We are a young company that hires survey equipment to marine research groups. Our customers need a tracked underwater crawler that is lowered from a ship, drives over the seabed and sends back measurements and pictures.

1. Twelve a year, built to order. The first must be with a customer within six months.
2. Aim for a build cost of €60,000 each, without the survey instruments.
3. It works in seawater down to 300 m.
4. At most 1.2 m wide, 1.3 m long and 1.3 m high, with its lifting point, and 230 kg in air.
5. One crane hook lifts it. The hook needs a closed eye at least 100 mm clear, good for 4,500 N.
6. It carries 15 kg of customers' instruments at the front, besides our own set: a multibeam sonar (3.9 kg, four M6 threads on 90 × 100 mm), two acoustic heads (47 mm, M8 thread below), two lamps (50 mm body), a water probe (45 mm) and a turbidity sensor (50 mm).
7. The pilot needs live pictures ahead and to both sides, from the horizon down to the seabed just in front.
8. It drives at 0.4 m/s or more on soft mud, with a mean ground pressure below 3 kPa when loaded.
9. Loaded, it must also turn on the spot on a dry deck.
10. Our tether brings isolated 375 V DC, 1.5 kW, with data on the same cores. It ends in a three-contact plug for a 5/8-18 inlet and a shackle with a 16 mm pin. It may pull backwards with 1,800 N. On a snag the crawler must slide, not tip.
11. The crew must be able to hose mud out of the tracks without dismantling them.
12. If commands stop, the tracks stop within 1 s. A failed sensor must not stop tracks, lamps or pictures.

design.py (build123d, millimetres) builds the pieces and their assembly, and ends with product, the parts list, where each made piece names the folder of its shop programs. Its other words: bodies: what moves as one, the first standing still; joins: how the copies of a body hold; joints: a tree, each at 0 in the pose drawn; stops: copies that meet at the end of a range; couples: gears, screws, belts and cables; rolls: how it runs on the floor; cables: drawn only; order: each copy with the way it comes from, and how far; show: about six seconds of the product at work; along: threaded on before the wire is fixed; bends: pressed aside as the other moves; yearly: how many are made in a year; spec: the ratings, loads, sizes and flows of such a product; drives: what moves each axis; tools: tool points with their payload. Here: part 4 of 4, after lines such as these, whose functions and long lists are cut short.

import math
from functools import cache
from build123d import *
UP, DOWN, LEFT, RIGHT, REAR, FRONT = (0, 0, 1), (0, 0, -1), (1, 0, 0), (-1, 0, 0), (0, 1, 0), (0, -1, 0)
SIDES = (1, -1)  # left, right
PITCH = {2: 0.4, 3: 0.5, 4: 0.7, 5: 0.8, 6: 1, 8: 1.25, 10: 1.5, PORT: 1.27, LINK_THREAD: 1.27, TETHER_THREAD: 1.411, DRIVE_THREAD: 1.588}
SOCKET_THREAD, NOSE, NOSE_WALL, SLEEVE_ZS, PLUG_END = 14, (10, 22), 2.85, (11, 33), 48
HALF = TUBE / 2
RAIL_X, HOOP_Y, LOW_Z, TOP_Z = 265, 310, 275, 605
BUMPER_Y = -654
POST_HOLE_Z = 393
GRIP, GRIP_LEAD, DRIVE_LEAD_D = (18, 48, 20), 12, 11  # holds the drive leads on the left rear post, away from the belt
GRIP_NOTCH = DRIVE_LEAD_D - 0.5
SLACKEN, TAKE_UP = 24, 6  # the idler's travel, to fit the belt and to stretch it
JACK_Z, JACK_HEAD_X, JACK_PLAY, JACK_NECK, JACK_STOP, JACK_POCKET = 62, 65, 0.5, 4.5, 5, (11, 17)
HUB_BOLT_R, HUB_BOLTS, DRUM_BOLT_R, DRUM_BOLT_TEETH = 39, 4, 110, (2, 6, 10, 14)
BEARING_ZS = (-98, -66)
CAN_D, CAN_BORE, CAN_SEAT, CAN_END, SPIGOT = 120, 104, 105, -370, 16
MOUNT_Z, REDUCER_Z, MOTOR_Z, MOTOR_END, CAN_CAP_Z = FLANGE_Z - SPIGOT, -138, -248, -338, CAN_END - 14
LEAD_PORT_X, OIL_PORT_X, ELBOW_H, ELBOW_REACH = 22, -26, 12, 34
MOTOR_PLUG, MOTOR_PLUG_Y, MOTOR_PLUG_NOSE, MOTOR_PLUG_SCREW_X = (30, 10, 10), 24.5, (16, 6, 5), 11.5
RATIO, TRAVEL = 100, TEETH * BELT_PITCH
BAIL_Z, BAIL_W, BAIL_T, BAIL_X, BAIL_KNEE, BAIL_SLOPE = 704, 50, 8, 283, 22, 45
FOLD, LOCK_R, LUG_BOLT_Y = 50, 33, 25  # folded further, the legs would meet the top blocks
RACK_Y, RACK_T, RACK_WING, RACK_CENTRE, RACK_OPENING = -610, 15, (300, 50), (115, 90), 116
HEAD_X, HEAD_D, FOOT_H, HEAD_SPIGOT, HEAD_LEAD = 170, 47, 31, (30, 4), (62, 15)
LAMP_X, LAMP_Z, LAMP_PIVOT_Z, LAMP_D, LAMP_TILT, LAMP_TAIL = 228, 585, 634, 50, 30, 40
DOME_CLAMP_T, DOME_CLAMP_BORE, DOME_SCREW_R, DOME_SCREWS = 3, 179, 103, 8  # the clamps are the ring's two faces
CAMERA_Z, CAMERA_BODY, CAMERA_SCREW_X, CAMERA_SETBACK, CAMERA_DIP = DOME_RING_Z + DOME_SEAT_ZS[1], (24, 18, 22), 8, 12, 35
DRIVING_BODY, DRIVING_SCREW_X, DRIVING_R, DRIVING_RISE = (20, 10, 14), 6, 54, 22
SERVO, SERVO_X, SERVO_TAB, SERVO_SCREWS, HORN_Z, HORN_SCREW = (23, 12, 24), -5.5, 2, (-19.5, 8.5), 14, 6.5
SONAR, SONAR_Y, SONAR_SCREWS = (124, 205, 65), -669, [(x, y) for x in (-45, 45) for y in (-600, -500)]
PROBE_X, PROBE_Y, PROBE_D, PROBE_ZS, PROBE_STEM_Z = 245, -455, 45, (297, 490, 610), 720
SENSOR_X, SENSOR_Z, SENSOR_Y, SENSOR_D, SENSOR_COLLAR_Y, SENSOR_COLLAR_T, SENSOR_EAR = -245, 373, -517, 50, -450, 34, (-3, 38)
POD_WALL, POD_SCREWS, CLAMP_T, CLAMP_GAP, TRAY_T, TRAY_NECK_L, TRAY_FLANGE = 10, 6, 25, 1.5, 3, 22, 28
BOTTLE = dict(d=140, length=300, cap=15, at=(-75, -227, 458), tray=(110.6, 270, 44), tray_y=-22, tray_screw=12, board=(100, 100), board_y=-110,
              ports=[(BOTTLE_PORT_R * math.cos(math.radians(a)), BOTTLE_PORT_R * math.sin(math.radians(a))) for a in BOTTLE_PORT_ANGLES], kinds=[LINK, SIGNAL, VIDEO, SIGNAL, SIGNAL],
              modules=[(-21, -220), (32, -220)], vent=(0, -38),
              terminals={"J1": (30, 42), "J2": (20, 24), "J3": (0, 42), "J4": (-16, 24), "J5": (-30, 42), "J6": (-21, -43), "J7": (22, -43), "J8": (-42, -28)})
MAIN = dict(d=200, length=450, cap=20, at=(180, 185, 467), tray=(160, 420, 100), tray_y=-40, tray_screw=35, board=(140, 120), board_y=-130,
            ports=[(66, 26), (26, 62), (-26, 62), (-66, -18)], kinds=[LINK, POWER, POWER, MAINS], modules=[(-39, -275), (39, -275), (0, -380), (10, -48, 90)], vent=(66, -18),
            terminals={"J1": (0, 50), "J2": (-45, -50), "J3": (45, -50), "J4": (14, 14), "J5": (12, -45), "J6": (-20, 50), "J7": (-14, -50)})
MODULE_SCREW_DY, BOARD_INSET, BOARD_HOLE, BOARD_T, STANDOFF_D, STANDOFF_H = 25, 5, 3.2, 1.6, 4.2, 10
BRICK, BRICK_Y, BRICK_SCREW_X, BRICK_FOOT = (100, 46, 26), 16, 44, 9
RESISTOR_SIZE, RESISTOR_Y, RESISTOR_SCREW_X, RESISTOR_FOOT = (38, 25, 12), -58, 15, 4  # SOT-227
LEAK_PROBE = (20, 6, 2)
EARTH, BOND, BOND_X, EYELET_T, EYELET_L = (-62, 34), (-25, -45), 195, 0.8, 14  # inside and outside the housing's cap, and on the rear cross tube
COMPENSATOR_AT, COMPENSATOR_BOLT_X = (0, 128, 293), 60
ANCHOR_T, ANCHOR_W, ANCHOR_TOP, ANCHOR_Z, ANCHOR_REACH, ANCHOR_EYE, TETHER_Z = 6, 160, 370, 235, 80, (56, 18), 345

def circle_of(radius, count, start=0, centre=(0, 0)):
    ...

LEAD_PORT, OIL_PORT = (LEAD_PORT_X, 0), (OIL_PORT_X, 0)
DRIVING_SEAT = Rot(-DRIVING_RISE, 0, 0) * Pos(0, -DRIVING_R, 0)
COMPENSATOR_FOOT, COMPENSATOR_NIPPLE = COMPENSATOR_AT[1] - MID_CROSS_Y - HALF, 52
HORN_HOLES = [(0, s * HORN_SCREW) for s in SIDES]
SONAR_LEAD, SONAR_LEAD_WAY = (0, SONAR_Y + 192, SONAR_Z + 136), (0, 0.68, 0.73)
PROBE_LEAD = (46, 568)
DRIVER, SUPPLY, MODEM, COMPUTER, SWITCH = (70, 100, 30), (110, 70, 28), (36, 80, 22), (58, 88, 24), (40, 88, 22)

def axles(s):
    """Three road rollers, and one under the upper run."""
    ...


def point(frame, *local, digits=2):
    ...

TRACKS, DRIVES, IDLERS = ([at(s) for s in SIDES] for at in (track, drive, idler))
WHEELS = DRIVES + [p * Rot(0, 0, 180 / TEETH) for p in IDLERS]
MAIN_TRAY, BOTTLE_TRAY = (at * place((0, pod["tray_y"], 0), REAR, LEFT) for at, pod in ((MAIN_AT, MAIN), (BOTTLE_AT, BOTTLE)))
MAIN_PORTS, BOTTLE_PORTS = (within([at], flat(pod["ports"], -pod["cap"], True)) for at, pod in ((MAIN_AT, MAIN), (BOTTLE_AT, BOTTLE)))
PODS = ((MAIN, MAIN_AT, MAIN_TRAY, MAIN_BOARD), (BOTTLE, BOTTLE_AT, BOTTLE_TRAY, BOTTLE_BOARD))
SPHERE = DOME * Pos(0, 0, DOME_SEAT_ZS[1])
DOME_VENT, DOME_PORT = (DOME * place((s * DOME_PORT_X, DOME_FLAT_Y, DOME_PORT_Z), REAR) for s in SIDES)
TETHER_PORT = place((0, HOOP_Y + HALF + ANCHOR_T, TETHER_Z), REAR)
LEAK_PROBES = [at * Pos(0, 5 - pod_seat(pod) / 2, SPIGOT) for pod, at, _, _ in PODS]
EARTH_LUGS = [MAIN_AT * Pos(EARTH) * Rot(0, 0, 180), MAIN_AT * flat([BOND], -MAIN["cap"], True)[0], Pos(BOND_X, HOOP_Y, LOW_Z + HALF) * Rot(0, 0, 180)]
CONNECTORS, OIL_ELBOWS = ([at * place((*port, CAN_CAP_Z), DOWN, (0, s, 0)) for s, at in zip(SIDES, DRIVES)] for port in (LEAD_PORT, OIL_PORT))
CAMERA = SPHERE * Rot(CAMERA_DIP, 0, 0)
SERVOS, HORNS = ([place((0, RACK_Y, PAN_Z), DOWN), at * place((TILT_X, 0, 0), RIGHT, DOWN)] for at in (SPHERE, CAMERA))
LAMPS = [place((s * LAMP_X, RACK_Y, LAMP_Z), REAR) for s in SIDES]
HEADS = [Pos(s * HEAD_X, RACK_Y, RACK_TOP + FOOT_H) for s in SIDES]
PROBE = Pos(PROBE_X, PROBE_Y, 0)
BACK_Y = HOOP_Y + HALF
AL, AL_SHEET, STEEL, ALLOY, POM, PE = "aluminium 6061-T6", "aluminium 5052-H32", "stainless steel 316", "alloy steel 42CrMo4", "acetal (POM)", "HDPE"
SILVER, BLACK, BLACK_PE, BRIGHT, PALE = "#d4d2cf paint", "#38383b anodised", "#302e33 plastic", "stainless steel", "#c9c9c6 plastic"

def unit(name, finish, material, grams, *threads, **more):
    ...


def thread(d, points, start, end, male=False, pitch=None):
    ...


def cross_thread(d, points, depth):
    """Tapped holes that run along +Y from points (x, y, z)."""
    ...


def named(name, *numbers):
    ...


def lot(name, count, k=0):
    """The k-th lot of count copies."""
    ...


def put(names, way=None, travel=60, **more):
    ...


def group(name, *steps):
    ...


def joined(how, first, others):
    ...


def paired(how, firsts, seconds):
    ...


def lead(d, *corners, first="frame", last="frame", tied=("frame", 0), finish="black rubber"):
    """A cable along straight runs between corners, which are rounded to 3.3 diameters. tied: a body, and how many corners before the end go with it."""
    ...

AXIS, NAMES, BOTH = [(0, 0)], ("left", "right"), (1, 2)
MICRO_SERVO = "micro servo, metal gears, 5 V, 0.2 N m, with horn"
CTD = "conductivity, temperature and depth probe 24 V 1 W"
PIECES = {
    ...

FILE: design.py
    "Acoustic head": unit("acoustic positioning head 24 V 3 W", "#2e2e33 plastic", POM, 260, thread(8, AXIS, -HEAD_SPIGOT[1], 17 - HEAD_SPIGOT[1])),
    "Lamp": unit("subsea LED lamp 24 V 25 W", "aluminium", AL, 450, thread(12.7, AXIS, LAMP_TAIL + 22, LAMP_TAIL + 10, True, 1.27)),
    "Upper dome": unit("flanged acrylic dome port 178 x 8", "clear", "acrylic (PMMA)", 450),
    "Lower dome": unit("flanged acrylic dome port 178 x 8, 73 high", "clear", "acrylic (PMMA)", 380),
    "Servo case": unit(MICRO_SERVO, "aluminium", AL, 14, thread(2, [(x, 0) for x in SERVO_SCREWS], 0, -SERVO_TAB)),
    "Servo output": unit(MICRO_SERVO, "aluminium", AL, 3, thread(2, HORN_HOLES, HORN_Z, HORN_Z - 3)),
    "Camera": unit("network camera module 5 V 1.5 W, 80 x 60 degrees, with an input for a second head", "grey plastic", "ABS", 20, cross_thread(2, [(s * CAMERA_SCREW_X, 0, 0) for s in SIDES], -5)),
    "Driving camera": unit("wide-angle camera head 5 V 0.5 W, 130 x 100 degrees", "grey plastic", "ABS", 6, cross_thread(2, [(s * DRIVING_SCREW_X, 0, 0) for s in SIDES], -5)),
    "Sonar": unit("multibeam imaging sonar 24 V 25 W", "#3c3e3e paint", AL, 3900, thread(6, [(x, y - SONAR_Y) for x, y in SONAR_SCREWS], 0, 12)),
    "Probe housing": unit(CTD, BRIGHT, "titanium grade 2", 600),
    "Probe head": unit(CTD, "#1418c8 plastic", POM, 280),
    "Probe cell": unit(CTD, BRIGHT, "titanium grade 2", 120),
    "Turbidity sensor": unit("optical turbidity sensor 24 V 1 W", BRIGHT, "titanium grade 2", 480),
    "Anode": unit("zinc bar anode 100 x 36 x 20", "zinc", "zinc", 480),
    "Button anode": unit("zinc button anode 24 x 10", "zinc", "zinc", 31),
}


def wheel_copies(w):
    return [f"Toothed disc-{w + 1}", *lot("Drum", 2, w), *lot("Drum washer", 8, w)] + [c for name in ("Drum bolt", "Drum nut", "Hub sleeve", "Hub washer", "Hub screw") for c in lot(name, 4, w)]


def rollers(k):
    return lot("Roller", 4, k)


BAIL = ["Crossbar-1", "Lifting ring-1", "Bail web-1", "Bail strip-1"] + [c for n in ("Bail end", "Bail leg", "Friction washer", "Lock washer", "Lock screw") for c in lot(n, 2)]
BODIES = {"frame": ["Lower rail-1"], "bail": BAIL,
          "camera yoke": ["Servo output-1", "Camera yoke-1", "Servo case-2", "Driving camera-1", *named("Servo screw", 3, 4), *named("Horn screw", 1, 2), *lot("Camera screw", 2, 1)],
          "camera": ["Servo output-2", "Camera cradle-1", "Camera-1", *named("Horn screw", 3, 4), *lot("Camera screw", 2)]}
JOINTS = [
    {"name": "bail", "type": "hinge", "on": "frame", "moves": "bail", "at": [0, 0, BAIL_Z], "axis": LEFT, "range": [-FOLD, FOLD], "holds_by": ["Friction washer-1", "Bail lug-1"]},
    {"name": "camera pan", "type": "hinge", "on": "frame", "moves": "camera yoke", "at": point(SERVOS[0], 0, 0, 8), "axis": UP, "range": [-90, 90]},
    {"name": "camera tilt", "type": "hinge", "on": "camera yoke", "moves": "camera", "at": point(SERVOS[1], 0, 0, 8), "axis": LEFT, "range": [-CAMERA_DIP, 90 - CAMERA_DIP]}]  # from level to straight down
STOPS = [{"joint": "bail", "at": s * FOLD, "between": ["Lock screw-1", "Bail lug-1"]} for s in SIDES]
COUPLES = []
# Each motor gives 1.27 N m; the drivers limit it to 0.72 (1.45 for peaks), which 100:1 at 90% makes 65 (130) at the sprocket.
MOTORS = [{"joint": f"camera {axis}", "by": [f"Servo case-{n}", f"Servo output-{n}"], "rated": 0.1, "peak": 0.2, "speed": 20, "brake": False} for n, axis in zip(BOTH, ("pan", "tilt"))]
for k, (s, side) in enumerate(zip(SIDES, NAMES)):
    n = k + 1
    BODIES.update({
        f"{side} sprocket": wheel_copies(k) + lot("Bearing inner ring", 2, k)
        + [f"{name}-{n}" for name in ("Drive hub", "Output shaft", "Bearing spacer", "Circlip", "Hub key", "Shaft washer", "Shaft nut", "Reducer output")],
        f"{side} rotor": [f"Motor rotor-{n}", f"Reducer input-{n}", f"Encoder magnet-{n}"],
        f"{side} tensioner": [f"Idler axle-{n}"],
        **{f"{side} jack {j}": [f"Jack bolt-{2 * k + j}"] for j in BOTH},
        f"{side} idler": wheel_copies(2 + k) + [f"Idler hub-{n}", *lot("Idler bush", 2, k)],
        f"{side} lamp": [f"Lamp-{n}", f"Lamp collar-{n}", f"Pinch screw-{n}", f"Plug-{3 + n}", f"Lamp bolt-{n}", f"Lamp nut-{n}", *lot("Lamp washer", 2, k)],
        **{f"{side} roller {r + 1}": [copy] for r, copy in enumerate(rollers(k))}})
    JOINTS += [
        {"name": f"{side} sprocket", "type": "hinge", "on": "frame", "moves": f"{side} sprocket", "at": point(DRIVES[k], 0, 0, BEARING_ZS[1]), "axis": LEFT},
        {"name": f"{side} rotor", "type": "hinge", "on": "frame", "moves": f"{side} rotor", "at": point(DRIVES[k], 0, 0, MOTOR_Z), "axis": LEFT},
        {"name": f"{side} tensioner", "type": "slide", "on": "frame", "moves": f"{side} tensioner", "at": point(IDLERS[k], 0, 0, 0), "axis": FRONT, "range": [-SLACKEN, TAKE_UP],
         "holds_by": [f"Jack bolt-{2 * n}", f"Idler axle-{n}"]},
        *[{"name": f"{side} jack {j}", "type": "hinge", "on": "frame", "moves": f"{side} jack {j}", "at": point(IDLERS[k], JACK_HEAD_X, 0, t * JACK_Z), "axis": REAR} for j, t in zip(BOTH, SIDES)],
        {"name": f"{side} idler", "type": "hinge", "on": f"{side} tensioner", "moves": f"{side} idler", "at": point(IDLERS[k], 0, 0, 0), "axis": LEFT},
        {"name": f"{side} lamp", "type": "hinge", "on": "frame", "moves": f"{side} lamp", "at": [s * LAMP_X, RACK_Y, LAMP_PIVOT_Z], "axis": LEFT, "range": [-LAMP_TILT, LAMP_TILT],
         "holds_by": [f"Lamp collar-{n}", f"Lamp hanger-{n}"]},
        *[{"name": f"{side} roller {r + 1}", "type": "hinge", "on": "frame", "moves": f"{side} roller {r + 1}", "at": point(TRACKS[k], *p, 0), "axis": LEFT} for r, p in enumerate(axles(s))]]
    STOPS += [{"joint": f"{side} tensioner", "at": end, "between": [f"Idler axle-{n}", f"Idler guide-{2 * n}"]} for end in (-SLACKEN, TAKE_UP)]
    STOPS += [{"joint": f"{side} lamp", "at": t * LAMP_TILT, "between": [f"Lamp collar-{n}", f"Lamp hanger-{n}"]} for t in SIDES]
    COUPLES += [
        {"follows": f"{side} rotor", "drive": f"{side} sprocket", "ratio": RATIO, "between": [f"Reducer input-{n}", f"Reducer output-{n}"], "unit": True},
        *[{"follows": f"{side} jack {j}", "drive": f"{side} tensioner", "ratio": 360 / PITCH[8], "between": [f"Jack bolt-{2 * k + j}", f"Idler axle-{n}"]} for j in BOTH],
        {"follows": f"{side} idler", "drive": f"{side} sprocket", "between": [f"Drum-{2 * n + 4}", f"Drum-{2 * n}"], "belt": f"Belt-{n}"},
        *[{"follows": f"{side} roller {r + 1}", "drive": f"{side} sprocket", "between": [copy, f"Drum-{2 * n}"], "belt": f"Belt-{n}"} for r, copy in enumerate(rollers(k))]]
    MOTORS.append({"joint": f"{side} sprocket", "by": [f"Motor stator-{n}", f"Motor rotor-{n}"], "rated": 65, "peak": 130, "speed": 180, "brake": False})

# All welds are TIG; those under the gussets, cheeks and blocks are dressed flush.
# Through bolts have nylon-insert nuts. Screws in tapped metal are set with thread locker; the jack bolts and the bail's lock screws have a nylon patch.
# Paint and anodising are masked off under anodes, lugs, the anchor, the rack bolts and the screws of legs, stays and caps, so that each housing, and the frame with all that is bolted to it, is one conductor.
JOINS = [
    *[j for k, n in enumerate(BOTH) for j in
      joined("weld", f"Lower rail-{n}", [*named("Post", n, n + 2), "Front cross tube-1", "Rear cross tube-1", *lot("Leg", 2, k)])
      + joined("weld", f"Top rail-{n}", [*lot("Hoop bar", 2), "Hanger tube-1"]) + joined("weld", f"Hoop bar-{n}", lot("Post", 2, k))
      + joined("weld", f"Bail leg-{n}", [f"Bail end-{n}", "Lifting ring-1", "Bail web-1"])],
    *joined("weld", "Rear cross tube-2", named("Post", 3, 4)), *joined("weld", "Front bar-1", lot("Front rail", 2)), *paired("weld", lot("Front rail", 2), lot("Post", 2)),
    *joined("weld", "Crossbar-1", [*lot("Bail end", 2), "Bail strip-1"]),
    *[j for k, n in enumerate(BOTH) for j in
      joined("press", f"Idler hub-{n}", lot("Idler bush", 2, k)) + joined("press", f"Output shaft-{n}", lot("Bearing inner ring", 2, k))
      + joined("press", f"Bearing housing-{n}", lot("Lip seal", 2, k))],
    *[j for w in range(len(WHEELS)) for j in joined("press", f"Toothed disc-{w + 1}", lot("Hub sleeve", HUB_BOLTS, w))],
    *paired("press", lot("Outer plate", 2), lot("Shaft bush", 2)), *paired("press", lot("Bail lug", 2), lot("Bail bush", 2)),
    *paired("snap", lot("Circlip", 2), lot("Output shaft", 2)), *paired("glue", lot("Encoder magnet", 2), lot("Motor rotor", 2)),
    *joined("press", "Housing tray-1", lot("Standoff", 4)), *joined("press", "Bottle tray-1", lot("Standoff", 4, 1)),
    *joined("glue", "Housing tube-1", lot("Housing liner", 2)), *joined("glue", "Bottle tube-1", lot("Bottle liner", 2)), *paired("glue", ["Housing port cap-1", "Bottle port cap-1"], lot("Leak probe", 2)),
    *paired("clamp", lot("Housing saddle", 2) + lot("Housing strap", 2), lot("Housing liner", 2) * 2), *paired("clamp", lot("Bottle hanger", 2) + lot("Bottle strap", 2), lot("Bottle liner", 2) * 2),
    *paired("clamp", lot("Lamp collar", 2), lot("Lamp", 2)), *joined("clamp", "Probe housing-1", lot("Probe collar", 2)), ["Sensor collar-1", "Turbidity sensor-1", "clamp"],
    *joined("crimp", "Hoop bar-1", lot("Rivet nut", 2)), ["Intake tube-1", "Probe cell-1", "glue"],
]


def wheel_steps(w, hub, out, inward):
    return [put(f"Toothed disc-{w + 1}"), put(lot("Hub sleeve", HUB_BOLTS, w), out), put(hub, out, 90), put(lot("Hub washer", 4, w), inward), put(lot("Hub screw", 4, w), inward),
            put(f"Drum-{2 * w + 1}", out), put(f"Drum-{2 * w + 2}", inward),
            put(lot("Drum washer", 4, 2 * w), out), put(lot("Drum bolt", 4, w), out, 90), put(lot("Drum washer", 4, 2 * w + 1), inward), put(lot("Drum nut", 4, w), inward)]


def track_steps(k):
    s, n, side = SIDES[k], k + 1, NAMES[k]
    out, inward = (s, 0, 0), (-s, 0, 0)
    bearing = lambda b: [f"Bearing inner ring-{2 * k + b}", f"Bearing outer ring-{2 * k + b}"]
    return [
        group(f"{side} shaft", put(f"Output shaft-{n}"), put(bearing(1), out, 200), put([f"Bearing spacer-{n}", f"Outer spacer-{n}"], out, 200), put(bearing(2), out, 200), put(f"Circlip-{n}", out, 150)),
        group(f"{side} gearmotor", put([f"Reducer {part}-{n}" for part in ("case", "output", "input")]), put(f"Reducer mount-{n}", out), put(lot("Reducer screw", 4, k), out),
              put([f"Motor stator-{n}", f"Motor rotor-{n}"], inward), put(lot("Motor screw", 4, k), inward, 100), put(f"Encoder magnet-{n}", inward),
              put(f"Encoder-{n}", inward), put(lot("Encoder screw", 2, k), inward)),
        group(f"{side} cap", put(f"Can cap-{n}"), put(f"Can O-ring-{2 * n}", out), put(f"Drive connector-{n}", inward), put(f"Oil elbow-{n}", inward)),
        group(f"{side} drive", put(f"Bearing housing-{n}"), put(f"Lip seal-{2 * n - 1}", inward, 90), put(f"@{side} shaft", inward, 220), put(f"Lip seal-{2 * n}", out, 140),
              put(f"@{side} gearmotor", inward), put(lot("Mount screw", 6, k), inward, 240), put(f"Can O-ring-{2 * n - 1}", inward, 260), put(f"Drive can-{n}", inward, 290),
              put(lot("Tie rod", 4, k), inward), put(f"Motor plug-{n}", inward), put(lot("Plug screw", 2, k), inward), put(f"@{side} cap", inward), put(lot("Tie nut", 4, k), inward),
              *[put(f"{name}-{4 * k + j}", (0, 0, s * t), 20) for j, t in enumerate(2 * SIDES, 1) for name in ("Bleed seal", "Bleed screw")], put(f"Hub key-{n}", REAR)),
        group(f"{side} sprocket", *wheel_steps(k, f"Drive hub-{n}", out, inward)),
        group(f"{side} idler", *wheel_steps(2 + k, f"Idler hub-{n}", out, inward), put(f"Idler bush-{2 * n - 1}", out), put(f"Idler bush-{2 * n}", inward), put(f"Idler axle-{n}", out, 150)),
        group(f"{side} cover", put(f"Outer plate-{n}"), put(f"Shaft bush-{n}", inward)),
        group(f"{side} tensioner", put(f"@{side} idler"), put(lot("Jack bolt", 2, k), REAR, 200)),
        # Wheels and rollers are set into the loose belt, and all go onto the inner plate's shaft and axles together, with the idler drawn back
        group(f"{side} running gear", put(f"@{side} sprocket"), put(f"@{side} tensioner", out, 160), put(rollers(k), out, 160), put(f"Belt-{n}", in_place="wound")),
        group(f"{side} track", put(f"Inner plate-{n}"), put(f"@{side} drive", inward, 200), put(lot("Flange screw", 6, k), out),
              put(f"Idler guide-{2 * n}", out), put(lot("Front stay", 2, k) + lot("Rear stay", 2, k) + lot("Roller axle", 4, k), out), put(lot("Inner stay screw", 4, k) + lot("Axle screw", 4, k), inward),
              put(f"@{side} running gear", out, 200), put(f"Shaft washer-{n}", out), put(f"Shaft nut-{n}", out), put(f"Idler guide-{2 * n - 1}", out),
              put(f"@{side} cover", out), put(lot("Outer stay screw", 4, k), out),
              *[step for face, way in enumerate((out, inward)) for step in (put(f"Nose panel-{2 * k + face + 1}", way), put(lot("Panel screw", 3, 2 * k + face), way))]),
        put(f"@{side} track", path=[[20 * s, 0, 0], [0, 0, -20], [450 * s, 0, 0]]),
        *[put(lot(name, count, k), inward, 110) for name, count in (("Short sleeve", 4), ("Leg washer", 4), ("Leg screw", 4), ("Long sleeve", 2), ("Rail washer", 2), ("Rail screw", 2))]]


def pod_steps(name, k, inward, outward, board, modules, module_screws, sockets, *first):
    return [
        group(f"{name} tray", put(f"{name} tray-1"), put(lot("Standoff", 4, k), DOWN)),
        group(f"{name} chassis", put(f"{name} port cap-1"), put(f"{name} O-ring-1", inward), put(sockets, outward), put(f"Vent plug-{k + 1}", outward),
              put(f"Button anode-{k + 1}", outward), put(f"Button screw-{k + 1}", outward), put(f"Leak probe-{k + 1}", inward), *first,
              put(f"@{name} tray", inward), put(lot("Tray screw", 2, k), inward), put(board, UP), put(lot("Board screw", 4, k), UP),
              put(modules, UP), put(named("Module screw", *module_screws), DOWN)),
        group(f"{name} lid", put(f"{name} cap-1"), put(f"{name} O-ring-2", outward)),
        group(name, put(f"{name} tube-1"), put(f"@{name} chassis", outward, 450), put(lot(f"{name} screw", 6), outward), put(f"@{name} lid", inward), put(lot(f"{name} screw", 6, 1), inward),
              put(lot(f"{name} liner", 2), in_place="wound"))]


def each_side(name, count, inward=False, travel=60):
    return [put(lot(name, count, k), (-s if inward else s, 0, 0), travel) for k, s in enumerate(SIDES)]


ORDER = [
    put("Lower rail-1"), put(["Front cross tube-1", "Rear cross tube-1"], RIGHT), put("Lower rail-2", RIGHT), *each_side("Leg", 2),
    put(lot("Post", 2), FRONT), put(lot("Post", 2, 1), REAR), put("Rear cross tube-2", REAR), put(lot("Hoop bar", 2), UP), put(lot("Top rail", 2), UP), put("Hanger tube-1", UP),
    group("front frame", put("Front bar-1"), put(lot("Front rail", 2), REAR)), put("@front frame", FRONT),
    group("bail", put("Crossbar-1"), *each_side("Bail end", 1), put("Bail strip-1", FRONT), put(lot("Bail leg", 2), UP), put("Lifting ring-1", UP), put("Bail web-1", FRONT)),

    put(lot("Rivet nut", 2), REAR, 30),
    *[put(named("Small sleeve", *numbers), way, 45) for numbers, way in ((range(1, 13), REAR), ((13,), RIGHT), ((14,), LEFT))],
    put(lot("Trim weight", 2), REAR), put(lot("Weight bolt", 4), REAR, 120), put(lot("Weight nut", 4), FRONT, 30),
    put(lot("Anode", 4), REAR, 30), put(lot("Anode bolt", 4), REAR, 90), put(lot("Anode nut", 4), FRONT, 30),
    *pod_steps("Housing", 0, RIGHT, LEFT, "Power board-1", [*lot("Motor driver", 2), "Instrument supply-1", "Tether modem-1"], range(1, 9), ["Link socket-1", *lot("Drive socket", 2), "Tether inlet-1"],
               put(["Tether converter-1", "Braking resistor-1", "Earth lug-1"], RIGHT), put([*lot("Converter screw", 2), *lot("Resistor screw", 2), "Earth screw-1"], RIGHT),
               put("Bond lug-1", LEFT), put("Earth screw-2", LEFT)),
    *[group(f"saddle {n}", put(f"Housing saddle-{n}"), put(lot("Barrel nut", 4, n - 1), LEFT, 30)) for n in BOTH],
    group("housing in its saddles", put("@Housing"), put("@saddle 1", DOWN, 120), put("@saddle 2", DOWN, 120), put(lot("Housing strap", 2), UP, 120), put(lot("Saddle screw", 4), UP, 70)),
    put("@housing in its saddles", path=[[0, 0, 1.5], [0, -45, 0], [650, 0, 0]]), put(lot("Saddle bolt", 4), DOWN, 80),
    put("Bond lug-2", UP, 10), put("Bond bolt-1", UP), put("Bond nut-1", DOWN, 30),
    put("Compensator-1", path=[[0, 10, 0], [0, 0, -150]]), put(lot("Compensator screw", 2), FRONT),
    group("anchor", put("Tether anchor-1"), put("Tether socket-1", REAR), put("Socket nut-1", FRONT, 30), put("Tether plug-2", REAR, 30)),
    put("@anchor", REAR), put(lot("Anchor bolt", 2), REAR, 70), put(lot("Anchor nut", 2), FRONT, 30),
    *pod_steps("Bottle", 1, LEFT, RIGHT, "Instrument board-1", ["Computer-1", "Network switch-1"], range(9, 13), ["Link socket-2", *lot("Socket", 3), "Camera socket-1"]),
    put(lot("Bottle hanger", 2), DOWN), put(lot("Barrel nut", 4, 2), RIGHT, 30), put(lot("Hanger washer", 2), REAR, 30), put(lot("Front hanger bolt", 2), REAR, 40),
    put(lot("Rear hanger bolt", 2), REAR, 80), put(lot("Hanger washer", 2, 1), FRONT, 30), put(lot("Hanger nut", 2), FRONT, 30),
    put("@Bottle", DOWN, 300), put(lot("Bottle strap", 2), path=[[0, 0, -80], [0, -20, 0], [0, 0, -250]]), put(lot("Strap screw", 4), DOWN, 100),

    group("probe mount", put("Probe rail-1"), put(lot("Probe collar", 2), RIGHT), put(lot("Collar screw", 4), LEFT),
          put(["Probe housing-1", "Probe head-1", "Probe cell-1"], UP, 200), put(lot("Probe clamp screw", 2), RIGHT), put("Intake tube-1", UP)),
    group("left cheek", put("Cheek-1"), put(lot("Cheek insert", 2), UP, 20), put("@probe mount", RIGHT), put(lot("Cheek screw", 4), LEFT)),
    group("right cheek", put("Cheek-2"), put(lot("Cheek insert", 2, 1), UP, 20), put("Sensor collar-1", LEFT), put(named("Cheek screw", 5, 6), RIGHT),
          put("Turbidity sensor-1", FRONT, 120), put("Sensor clamp screw-1", LEFT)),
    group("sonar", put("Sonar plate-1"), put("Sonar-1", UP), put(lot("Sonar screw", 4), DOWN)),
    group("yoke", put("Camera yoke-1"), put("Driving camera-1", point(Rot(-DRIVING_RISE, 0, 0), *FRONT, digits=4)), put(lot("Camera screw", 2, 1), point(Rot(-DRIVING_RISE, 0, 0), *REAR, digits=4))),
    group("camera head", put("Camera bridge-1"), put(["Servo case-1", "Servo output-1"], DOWN), put(lot("Servo screw", 2), UP), put("@yoke", DOWN), put(lot("Horn screw", 2), DOWN),
          put(["Servo case-2", "Servo output-2"], RIGHT), put(lot("Servo screw", 2, 1), LEFT), put("Camera cradle-1", RIGHT), put(lot("Horn screw", 2, 1), RIGHT),
          put("Camera-1", RIGHT), put(lot("Camera screw", 2), point(Rot(CAMERA_DIP, 0, 0), *REAR, digits=4))),
    group("dome", put("Dome ring-1"), put(["Camera socket-2", "Vent plug-3", "Button anode-3"], REAR), put("Button screw-3", REAR), put("@camera head", UP, 90), put(lot("Bridge screw", 2), UP),
          put("Dome O-ring-1", DOWN), put("Lower dome-1", DOWN), put("Dome clamp-2", DOWN, 90), put(lot("Dome clamp screw", DOME_SCREWS, 1), DOWN),
          put("Dome O-ring-2", UP), put("Upper dome-1", UP), put("Dome clamp-1", UP, 100), put(lot("Dome clamp screw", DOME_SCREWS), UP)),
    *[group(f"{side} lamp", put(f"Lamp collar-{n}"), put(f"Lamp-{n}", FRONT, 100), put(f"Pinch screw-{n}", LEFT), put(f"Plug-{3 + n}", REAR)) for n, side in zip(BOTH, NAMES)],
    group("instrument deck", put("Sensor plate-1"), put(lot("Lamp hanger", 2), DOWN), put(lot("Hanger screw", 6), UP), put("@left lamp", DOWN), put("@right lamp", DOWN),
          put(named("Lamp washer", 2, 4), RIGHT, 10), put(lot("Lamp bolt", 2), RIGHT), put(named("Lamp washer", 1, 3), LEFT, 20), put(lot("Lamp nut", 2), LEFT, 20),
          put(lot("Dome post", 2), DOWN), put(lot("Post screw", 2), UP), put("@dome", DOWN, 120), put(lot("Dome screw", 2), DOWN),
          put(lot("Head foot", 2), UP), put(lot("Acoustic head", 2), UP), put(lot("Head screw", 2), DOWN)),
    put("@left cheek", LEFT, 120), put("@right cheek", RIGHT, 120), *each_side("Cheek sleeve", 4),
    *each_side("Gusset", 1, True, 30), *each_side("Rack washer", 4, True, 20), *each_side("Rack bolt", 4, True, 40),
    *each_side("Gusset bolt", 1, True), *each_side("Gusset nut", 1, travel=15),
    put("Cable grip-1", FRONT, 30), put("Grip bolt-1", FRONT, 80), put("Grip nut-1", REAR, 30),
    *track_steps(0), *track_steps(1),
    put(named("Small sleeve", 15, 16), UP), put("@sonar", UP), put(lot("Sonar bolt", 2), UP), put(lot("Sonar nut", 2), DOWN), put("@instrument deck", UP, 200), put(lot("Plate screw", 4), UP),
    put(["Link plug-1", *lot("Drive plug", 2), "Tether plug-1"], LEFT, 30), put(["Link plug-2", *lot("Plug", 3), "Camera plug-1"], RIGHT, 30), put("Camera plug-2", REAR, 30),

    *[group(f"{side} lug", put(f"Bail lug-{k + 1}"), put(f"Bail bush-{k + 1}", (-s, 0, 0))) for k, (s, side) in enumerate(zip(SIDES, NAMES))],
    put("@bail", UP), *each_side("Friction washer", 1), put("@left lug", LEFT), put("@right lug", RIGHT), *[put(lot("Short sleeve", 2, 4 + k), (-s, 0, 0)) for k, s in enumerate(SIDES)],
    *each_side("Lug bolt", 2, travel=80), *each_side("Lug washer", 2, True), *each_side("Lug nut", 2, True),
    *each_side("Lock washer", 1), *each_side("Lock screw", 1),
    put(lot("Top float", 4), UP, 500), put(lot("Float sleeve", 8), UP, 100), put(lot("Top float bolt", 8), UP, 160),
    *[put(named("Float nut", *range(n, 9, 2)), path=[[0, 0, -16], [80 * s, 0, 0]]) for n, s in zip(BOTH, SIDES)],
    *each_side("Float spacer", 4), *each_side("Side float", 1, travel=160), *[put(lot("Float sleeve", 4, k + 2), (s, 0, 0), 160) for k, s in enumerate(SIDES)],
    *each_side("Side float bolt", 4, travel=240), *[put(lot("Float nut", 2, 4 + k), (-s, 0, 0), 20) for k, s in enumerate((1, 1, -1, -1))],
]

# Supply rails and what they feed. The stop button at the surface opens the tether's contactor, which takes all power away.
#   375 V DC, 4 A, isolated, with an insulation monitor at the surface: tether, inlet on the anchor, lead to housing port 4, fused tether converter.
#     Its two live cores also carry the data, which the tether modem beside the converter takes off through its fuses, capacitors and transformer. The 375 V goes no further than these two, in the earthed housing.
#     The earth core ends on its own screw in the port cap, and a bonding lead takes it from the cap to the frame.
#   48 V, 31 A: tether converter to the power board (J1). Its high-side transistors cut the drives when the watchdog misses commands for 0.5 s or the leak probe (J7) is wet.
#     Above 55 V its chopper switches the braking resistor (J6) across the rail: 775 W, against 735 from both drives braking at their peak.
#     Left and right motor, 6 A rated and 12 A peak each: fuse, transistors, motor driver, housing ports 2 and 3, drive connector, motor plug. The same leads carry the Hall and encoder signals.
#     The drivers take their commands by CAN from housing port 1. There are no brakes: without power the drivers' relays short the windings, and on deck the tracks are chocked.
#   24 V, 6 A: instrument supply (from J4 of the power board) to the modem, and by housing port 1, link cable and bottle port 1 to the instrument board with its leak probe (J8).
#     The link's twelve contacts: two each for 24 V and return, CAN, the control bus (RS-485), and the modem's Ethernet.
#     From the board's fused outputs: computer and switch 0.5 A; sonar 1 A (port 2); two dimmed lamps 1 A each (port 4); two acoustic heads, probe and turbidity sensor 0.4 A together (port 5).
#     The control bus joins only the computer and the two boards. The four sensors have an RS-485 pair of their own, fused and clamped, to the computer's second port, and their supply can be switched off.
#   5 V, 1.5 A: regulator on the instrument board, bottle port 3, dome socket; camera, the driving camera that it feeds, and both servos. The board's controller sends the servos' pulses.
# Leads that share a plug join in moulded splices. The drive leads and oil hoses rise between the cans' caps and run above the frame's underside.
# The drive leads pass through the cable grip; the others are tied to the frame every 150, and their ties are left out
PLUG_ENDS = [point(p, 0, 0, PLUG_END) for p in MAIN_PORTS + BOTTLE_PORTS]
LOOM_Z, CLEAR_X, GRIP_Y, TRUNK_Y = 568, 292, HOOP_Y - HALF - GRIP_NOTCH / 2, -245


def to_bottle(port, x, z=LOOM_Z):
    """The corners by which a cable comes along the top of the bottle, drops at x and enters the port's plug."""
    end = PLUG_ENDS[3 + port]
    return [(x, end[1], z), (x, *end[1:]), end]


def from_housing(port, x=CLEAR_X):
    end = PLUG_ENDS[port - 1]
    return [end, (x, *end[1:])]


def to_drive(k, x, z):
    """The corners by which a drive's lead goes down through the grip at x, crosses at z through the saddle's window, and drops to its connector."""
    end = point(CONNECTORS[k], ELBOW_REACH, 0, ELBOW_H)
    return [(x, GRIP_Y, POST_HOLE_Z + 40), (x, GRIP_Y, z), (*end[:2], z), end]


def bottle_y(port):
    return PLUG_ENDS[3 + port][1]


def inside(frame, d, *corners):
    """A lead inside a housing, in the coordinates of its tray."""
    return lead(d, *[point(frame, *c) for c in corners], finish="orange plastic")


def on_tray(pod, port):
    """The inner end of a socket, in the coordinates of the tray."""
    x, y = pod["ports"][port - 1]
    return x, pod["cap"] - SOCKET_THREAD, y - pod["tray_y"]


def on_board(pod, terminal):
    x, y = pod["terminals"][terminal]
    return x, y + pod["board_y"], STANDOFF_H + BOARD_T


def to_terminal(pod, port, terminal):
    start, end = on_tray(pod, port), on_board(pod, terminal)
    return start, (start[0], -25, start[2]), (end[0], end[1] + 22, max(start[2] - 8, end[2] + 22)), (*end[:2], max(start[2] - 8, end[2] + 22)), end


def arch(start, end, z):
    return start, (*start[:2], z), (*end[:2], z), end


def lid(pod, k, size, dx=0, dy=0):
    x, y = pod["modules"][k][:2]
    return x + dx, y + dy, TRAY_T + size[2]


def from_probe(k, terminal, x):
    """A leak probe's lead comes up at x beside the tray's neck."""
    (pod, _, at, _), side = PODS[k], math.copysign(1, x)
    start, end = point(at.inverse() * LEAK_PROBES[k], side * LEAK_PROBE[0] / 2, 0, LEAK_PROBE[2] / 2), on_board(pod, terminal)
    return inside(at, 2, start, (side * 25, -19, start[2] + 6), (x, -19, -12), (x, -19, 14), (x, -40, 30), (*end[:2], 30), end)


def from_dome_socket(k):
    """The k-th of the three tails that lie side by side in the ring's passage."""
    return [point(DOME_PORT, *circle_of(1.8, 3, 90)[k], -depth) for depth in (SOCKET_THREAD, 60)]


def in_sphere(*corners):
    return [point(SPHERE, *c) for c in corners]


HOSES = [point(at, ELBOW_REACH, 0, ELBOW_H) for at in OIL_ELBOWS]
LUG_ENDS = [point(at, 0, EYELET_L, 2) for at in EARTH_LUGS]
SERVICE_LOOP = [(-MOTOR_PLUG[0] / 2, MOTOR_PLUG_Y, -343), (-40, MOTOR_PLUG_Y, -343), (-44, -12, -345), (-23, -40, -347), (LEAD_PORT_X, -40, -349), (*LEAD_PORT, -350), (*LEAD_PORT, CAN_END)]
HEAD_ENDS = [point(at, 0, *HEAD_LEAD) for at in HEADS]
LAMP_ENDS = [point(at, 0, 0, LAMP_TAIL + PLUG_END) for at in LAMPS]
PROBE_END, DOME_END, SENSOR_END = point(PROBE, 0, *PROBE_LEAD), point(DOME_PORT, 0, 0, PLUG_END), (SENSOR_X, SENSOR_Y + 112, SENSOR_Z)
CABLES = [
    lead(9, *from_housing(4, 282), (282, PLUG_ENDS[3][1], TETHER_Z), (130, 263, TETHER_Z), (0, 263, TETHER_Z + 5), (0, 300, TETHER_Z), point(TETHER_PORT, 0, 0, -SOCKET_THREAD)),
    lead(DRIVE_LEAD_D, *from_housing(2), (CLEAR_X, 262, 470), *to_drive(0, RAIL_X + GRIP_LEAD, 318)),
    lead(DRIVE_LEAD_D, *from_housing(3), (CLEAR_X, 263, 505), *to_drive(1, RAIL_X - GRIP_LEAD, 332)),
    lead(8, *from_housing(1, 280), (280, PLUG_ENDS[0][1], 360), (228, 100, 360), (228, -112, 302), (-178, -112, 302), (-178, bottle_y(1), 370), *to_bottle(1, -178)[1:]),
    lead(6, SONAR_LEAD, Vector(SONAR_LEAD) + Vector(SONAR_LEAD_WAY) * 140, (-75, -340, 555), (-75, bottle_y(2), 555), *to_bottle(2, -174, 555)),
    lead(6, DOME_END, (DOME_END[0], -420, DOME_END[2]), (-55, -360, 578), (-55, bottle_y(3), 578), *to_bottle(3, -174, 578)),
    lead(6, LAMP_ENDS[0], (LAMP_X, -502, LAMP_Z), (150, -490, LOOM_Z), (150, bottle_y(4), LOOM_Z), *to_bottle(4, -174), first="left lamp"),
    lead(6, LAMP_ENDS[1], (-LAMP_X, -480, LAMP_Z), (-195, -380, 550), *to_bottle(4, -174, 550), first="right lamp"),
    lead(6, PROBE_END, (PROBE_X, -383, LOOM_Z), (218, -352, LOOM_Z), (218, TRUNK_Y, LOOM_Z), (-195, TRUNK_Y, LOOM_Z), *to_bottle(5, -195, 520)),
    lead(5, HEAD_ENDS[0], (HEAD_X, -528, HEAD_ENDS[0][2]), (HEAD_X, -528, 620), (130, -420, 558), (130, TRUNK_Y, 558), (60, TRUNK_Y, LOOM_Z), (-195, TRUNK_Y, LOOM_Z), *to_bottle(5, -195, 520)),
    lead(5, HEAD_ENDS[1], (-HEAD_X, -528, HEAD_ENDS[1][2]), (-HEAD_X, -528, LOOM_Z), *to_bottle(5, -195)),
    lead(6, SENSOR_END, (SENSOR_X, -385, SENSOR_Z), (-200, -350, 410), (-195, bottle_y(5) - 40, PLUG_ENDS[8][2]), *to_bottle(5, -195)[1:]),
    lead(4, LUG_ENDS[1], (*LUG_ENDS[1][:2], LUG_ENDS[2][2] + 5), (BOND_X, 270, LUG_ENDS[2][2]), LUG_ENDS[2], finish="green rubber"),
    *[lead(8, end, (*end[:2], COMPENSATOR_AT[2]), (end[0], COMPENSATOR_AT[1] + COMPENSATOR_NIPPLE, COMPENSATOR_AT[2]), finish="clear") for end in HOSES],
    # The connector's tails lie in a loop 180 long, on which the cap hangs while their plug is screwed to the motor
    *[inside(at, 6, *SERVICE_LOOP) for at in DRIVES],
    *[inside(at, 2, *arch((0, -10, MOTOR_END - 11), (0, -MOTOR_PLUG_Y, MOTOR_END), MOTOR_END - 19)) for at in DRIVES],

    inside(MAIN_TRAY, 4, on_tray(MAIN, 4), (-66, -55, 22), (-25, -55, 50), (-25, -BRICK[2], 50)),
    inside(MAIN_TRAY, 6, (0, -BRICK[2], 50), (*on_board(MAIN, "J1")[:2], 50), on_board(MAIN, "J1")),
    *[inside(MAIN_TRAY, 5, *arch(on_board(MAIN, j), lid(MAIN, k, DRIVER, dy=40), 58)) for k, j in enumerate(("J2", "J3"))],
    inside(MAIN_TRAY, 3, *arch(on_board(MAIN, "J4"), lid(MAIN, 2, SUPPLY, -10, 20), 48)),
    *[inside(MAIN_TRAY, 6, on_tray(MAIN, port), (on_tray(MAIN, port)[0], -200, on_tray(MAIN, port)[2]), (*lid(MAIN, k, DRIVER, dy=-20)[:2], 80), lid(MAIN, k, DRIVER, dy=-20)) for port, k in ((2, 1), (3, 0))],
    inside(MAIN_TRAY, 4, on_tray(MAIN, 1), (66, -330, 66), (*lid(MAIN, 2, SUPPLY, 39)[:2], 66), lid(MAIN, 2, SUPPLY, 39)),
    inside(MAIN_TRAY, 2, *to_terminal(MAIN, 1, "J5")),
    inside(MAIN_TRAY, 2, on_tray(MAIN, 1), (66, -25, 66), (56, -80, 70), (*lid(MAIN, 1, DRIVER, 17, 20)[:2], 70), lid(MAIN, 1, DRIVER, 17, 20)),
    inside(MAIN_TRAY, 2, *arch(lid(MAIN, 1, DRIVER, -20, -40), lid(MAIN, 0, DRIVER, 20, -40), 45)),
    # The tether's cores end on the modem's line side; its Ethernet and its 24 V leave from the far end
    inside(MAIN_TRAY, 3, on_tray(MAIN, 4), (-66, -40, 22), (*lid(MAIN, 3, MODEM, -30, 8)[:2], 46), lid(MAIN, 3, MODEM, -30, 8)),
    inside(MAIN_TRAY, 3, on_tray(MAIN, 1), (66, -38, 66), (*lid(MAIN, 3, MODEM, 22, 10)[:2], 52), lid(MAIN, 3, MODEM, 22, 10)),
    inside(MAIN_TRAY, 2, lid(MAIN, 2, SUPPLY, 48, 20), (*lid(MAIN, 2, SUPPLY, 48, 20)[:2], 46), (72, -330, 46), (72, -80, 46), (*lid(MAIN, 3, MODEM, 34, -10)[:2], 46), lid(MAIN, 3, MODEM, 34, -10)),
    lead(2, *[point(MAIN_TRAY, *c) for c in (on_tray(MAIN, 4), (-66, -12, 22), (EARTH[0], -12, 38), (EARTH[0], -2, 50))], LUG_ENDS[0], finish="green plastic"),
    inside(MAIN_TRAY, 4, (4.5 - RESISTOR_SCREW_X, -9, -10), (-55, -9, -10), (-55, -9, 18), (-45, -50, 18), (*on_board(MAIN, "J6")[:2], 40), on_board(MAIN, "J6")),
    from_probe(0, "J7", 58), from_probe(1, "J8", -42),
    *[inside(BOTTLE_TRAY, 3, *to_terminal(BOTTLE, port, f"J{port}")) for port in range(1, 6)],
    inside(BOTTLE_TRAY, 3, *arch(on_board(BOTTLE, "J6"), lid(BOTTLE, 0, COMPUTER, dy=30), 45)),
    inside(BOTTLE_TRAY, 3, *arch(on_board(BOTTLE, "J7"), lid(BOTTLE, 1, SWITCH, dy=30), 45)),
    inside(BOTTLE_TRAY, 3, *arch(lid(BOTTLE, 0, COMPUTER, dy=-25), lid(BOTTLE, 1, SWITCH, dy=-25), 45)),

    # In the dome, sheathed leads bring supply, return and signal. Those of tilt servo and camera pass onto the yoke beside the pan axis, in a loop that pays out over the whole pan.
    lead(3, *from_dome_socket(0), *in_sphere((-22, 38, 57), (-12, 22, 57), (-12, SERVO[1] / 2, 57))),
    lead(3, *from_dome_socket(2), *in_sphere((-56, 42, 10), (-42, 36, 46), (-2, 22, 37), (44, 22, 37), (44, 22, 8), (44, SERVO[1] / 2, 8)), last="camera yoke", tied=("camera yoke", 3)),
    lead(3, *from_dome_socket(1), *in_sphere((-62, 24, 4), (-54, 26, 42), (-18, 14, 37), (-32, -6, 30), (-32, 0, 0)), point(CAMERA, -CAMERA_BODY[0] / 2, 7, 0), last="camera", tied=("camera yoke", 3)),
    lead(1.5, *[point(SPHERE * DRIVING_SEAT, x, -DRIVING_BODY[1] / 2, 0) for x in (-DRIVING_BODY[0] / 2, -20)], *in_sphere((-24, 0, -8)), point(CAMERA, -CAMERA_BODY[0] / 2, 7, -6),
         first="camera yoke", last="camera", tied=("camera yoke", 2)),
]

product = {
    "name": "Tracked underwater crawler",
    "yearly": 12,
    "pieces": PIECES,
    "bodies": BODIES,
    "joins": JOINS,
    "joints": JOINTS,
    "stops": STOPS,
    "couples": COUPLES,
    "drives": MOTORS,
    "bends": [[f"Belt-{k + 1}", copy] for k in range(2) for copy in (*named("Toothed disc", k + 1, k + 3), *lot("Drum", 2, k + 2))],
    "rolls": {"along": FRONT, "wheels": []},
    "tools": [{"on": "Front bar-1", "at": [0, BUMPER_Y, LOW_Z + HALF], "payload_kg": 15}],
    "cables": CABLES,
    "order": ORDER,
    "show": [{"move": {"bail": -FOLD}, "seconds": 1},
             {"move": {"roll": TRAVEL, "left sprocket": 360, "right sprocket": 360, "camera pan": 60, "camera tilt": -10}, "seconds": 2.5},
             {"move": {"camera pan": -60, "camera tilt": 45, "left lamp": 20, "right lamp": 20}, "seconds": 1.5},
             {"move": {"roll": 0, "left sprocket": 0, "right sprocket": 0, "camera pan": 0, "camera tilt": 0, "left lamp": 0, "right lamp": 0, "bail": 0}, "seconds": 2.5}],
    # It displaces 160 l, with the centre of buoyancy 90 above the centre of mass. The 43 kg that it weighs in seawater act 48 behind the middle of the tracks; 490 N on the tether would lift the nose.
    "spec": {"grams": 180000, "size": [1000, 1160, 1150], "volts": 375, "watts": 1500, "ip": 68,
             "loads": [{"on": "Lifting ring-1", "newtons": 4500, "way": UP}, {"on": "Front bar-1", "newtons": 150, "way": DOWN}, {"joint": "left sprocket", "newton_metres": 130},
                       {"on": "Tether anchor-1", "newtons": 1800, "way": REAR, "at": [0, BACK_Y + ANCHOR_EYE[0], ANCHOR_Z]}]},
}
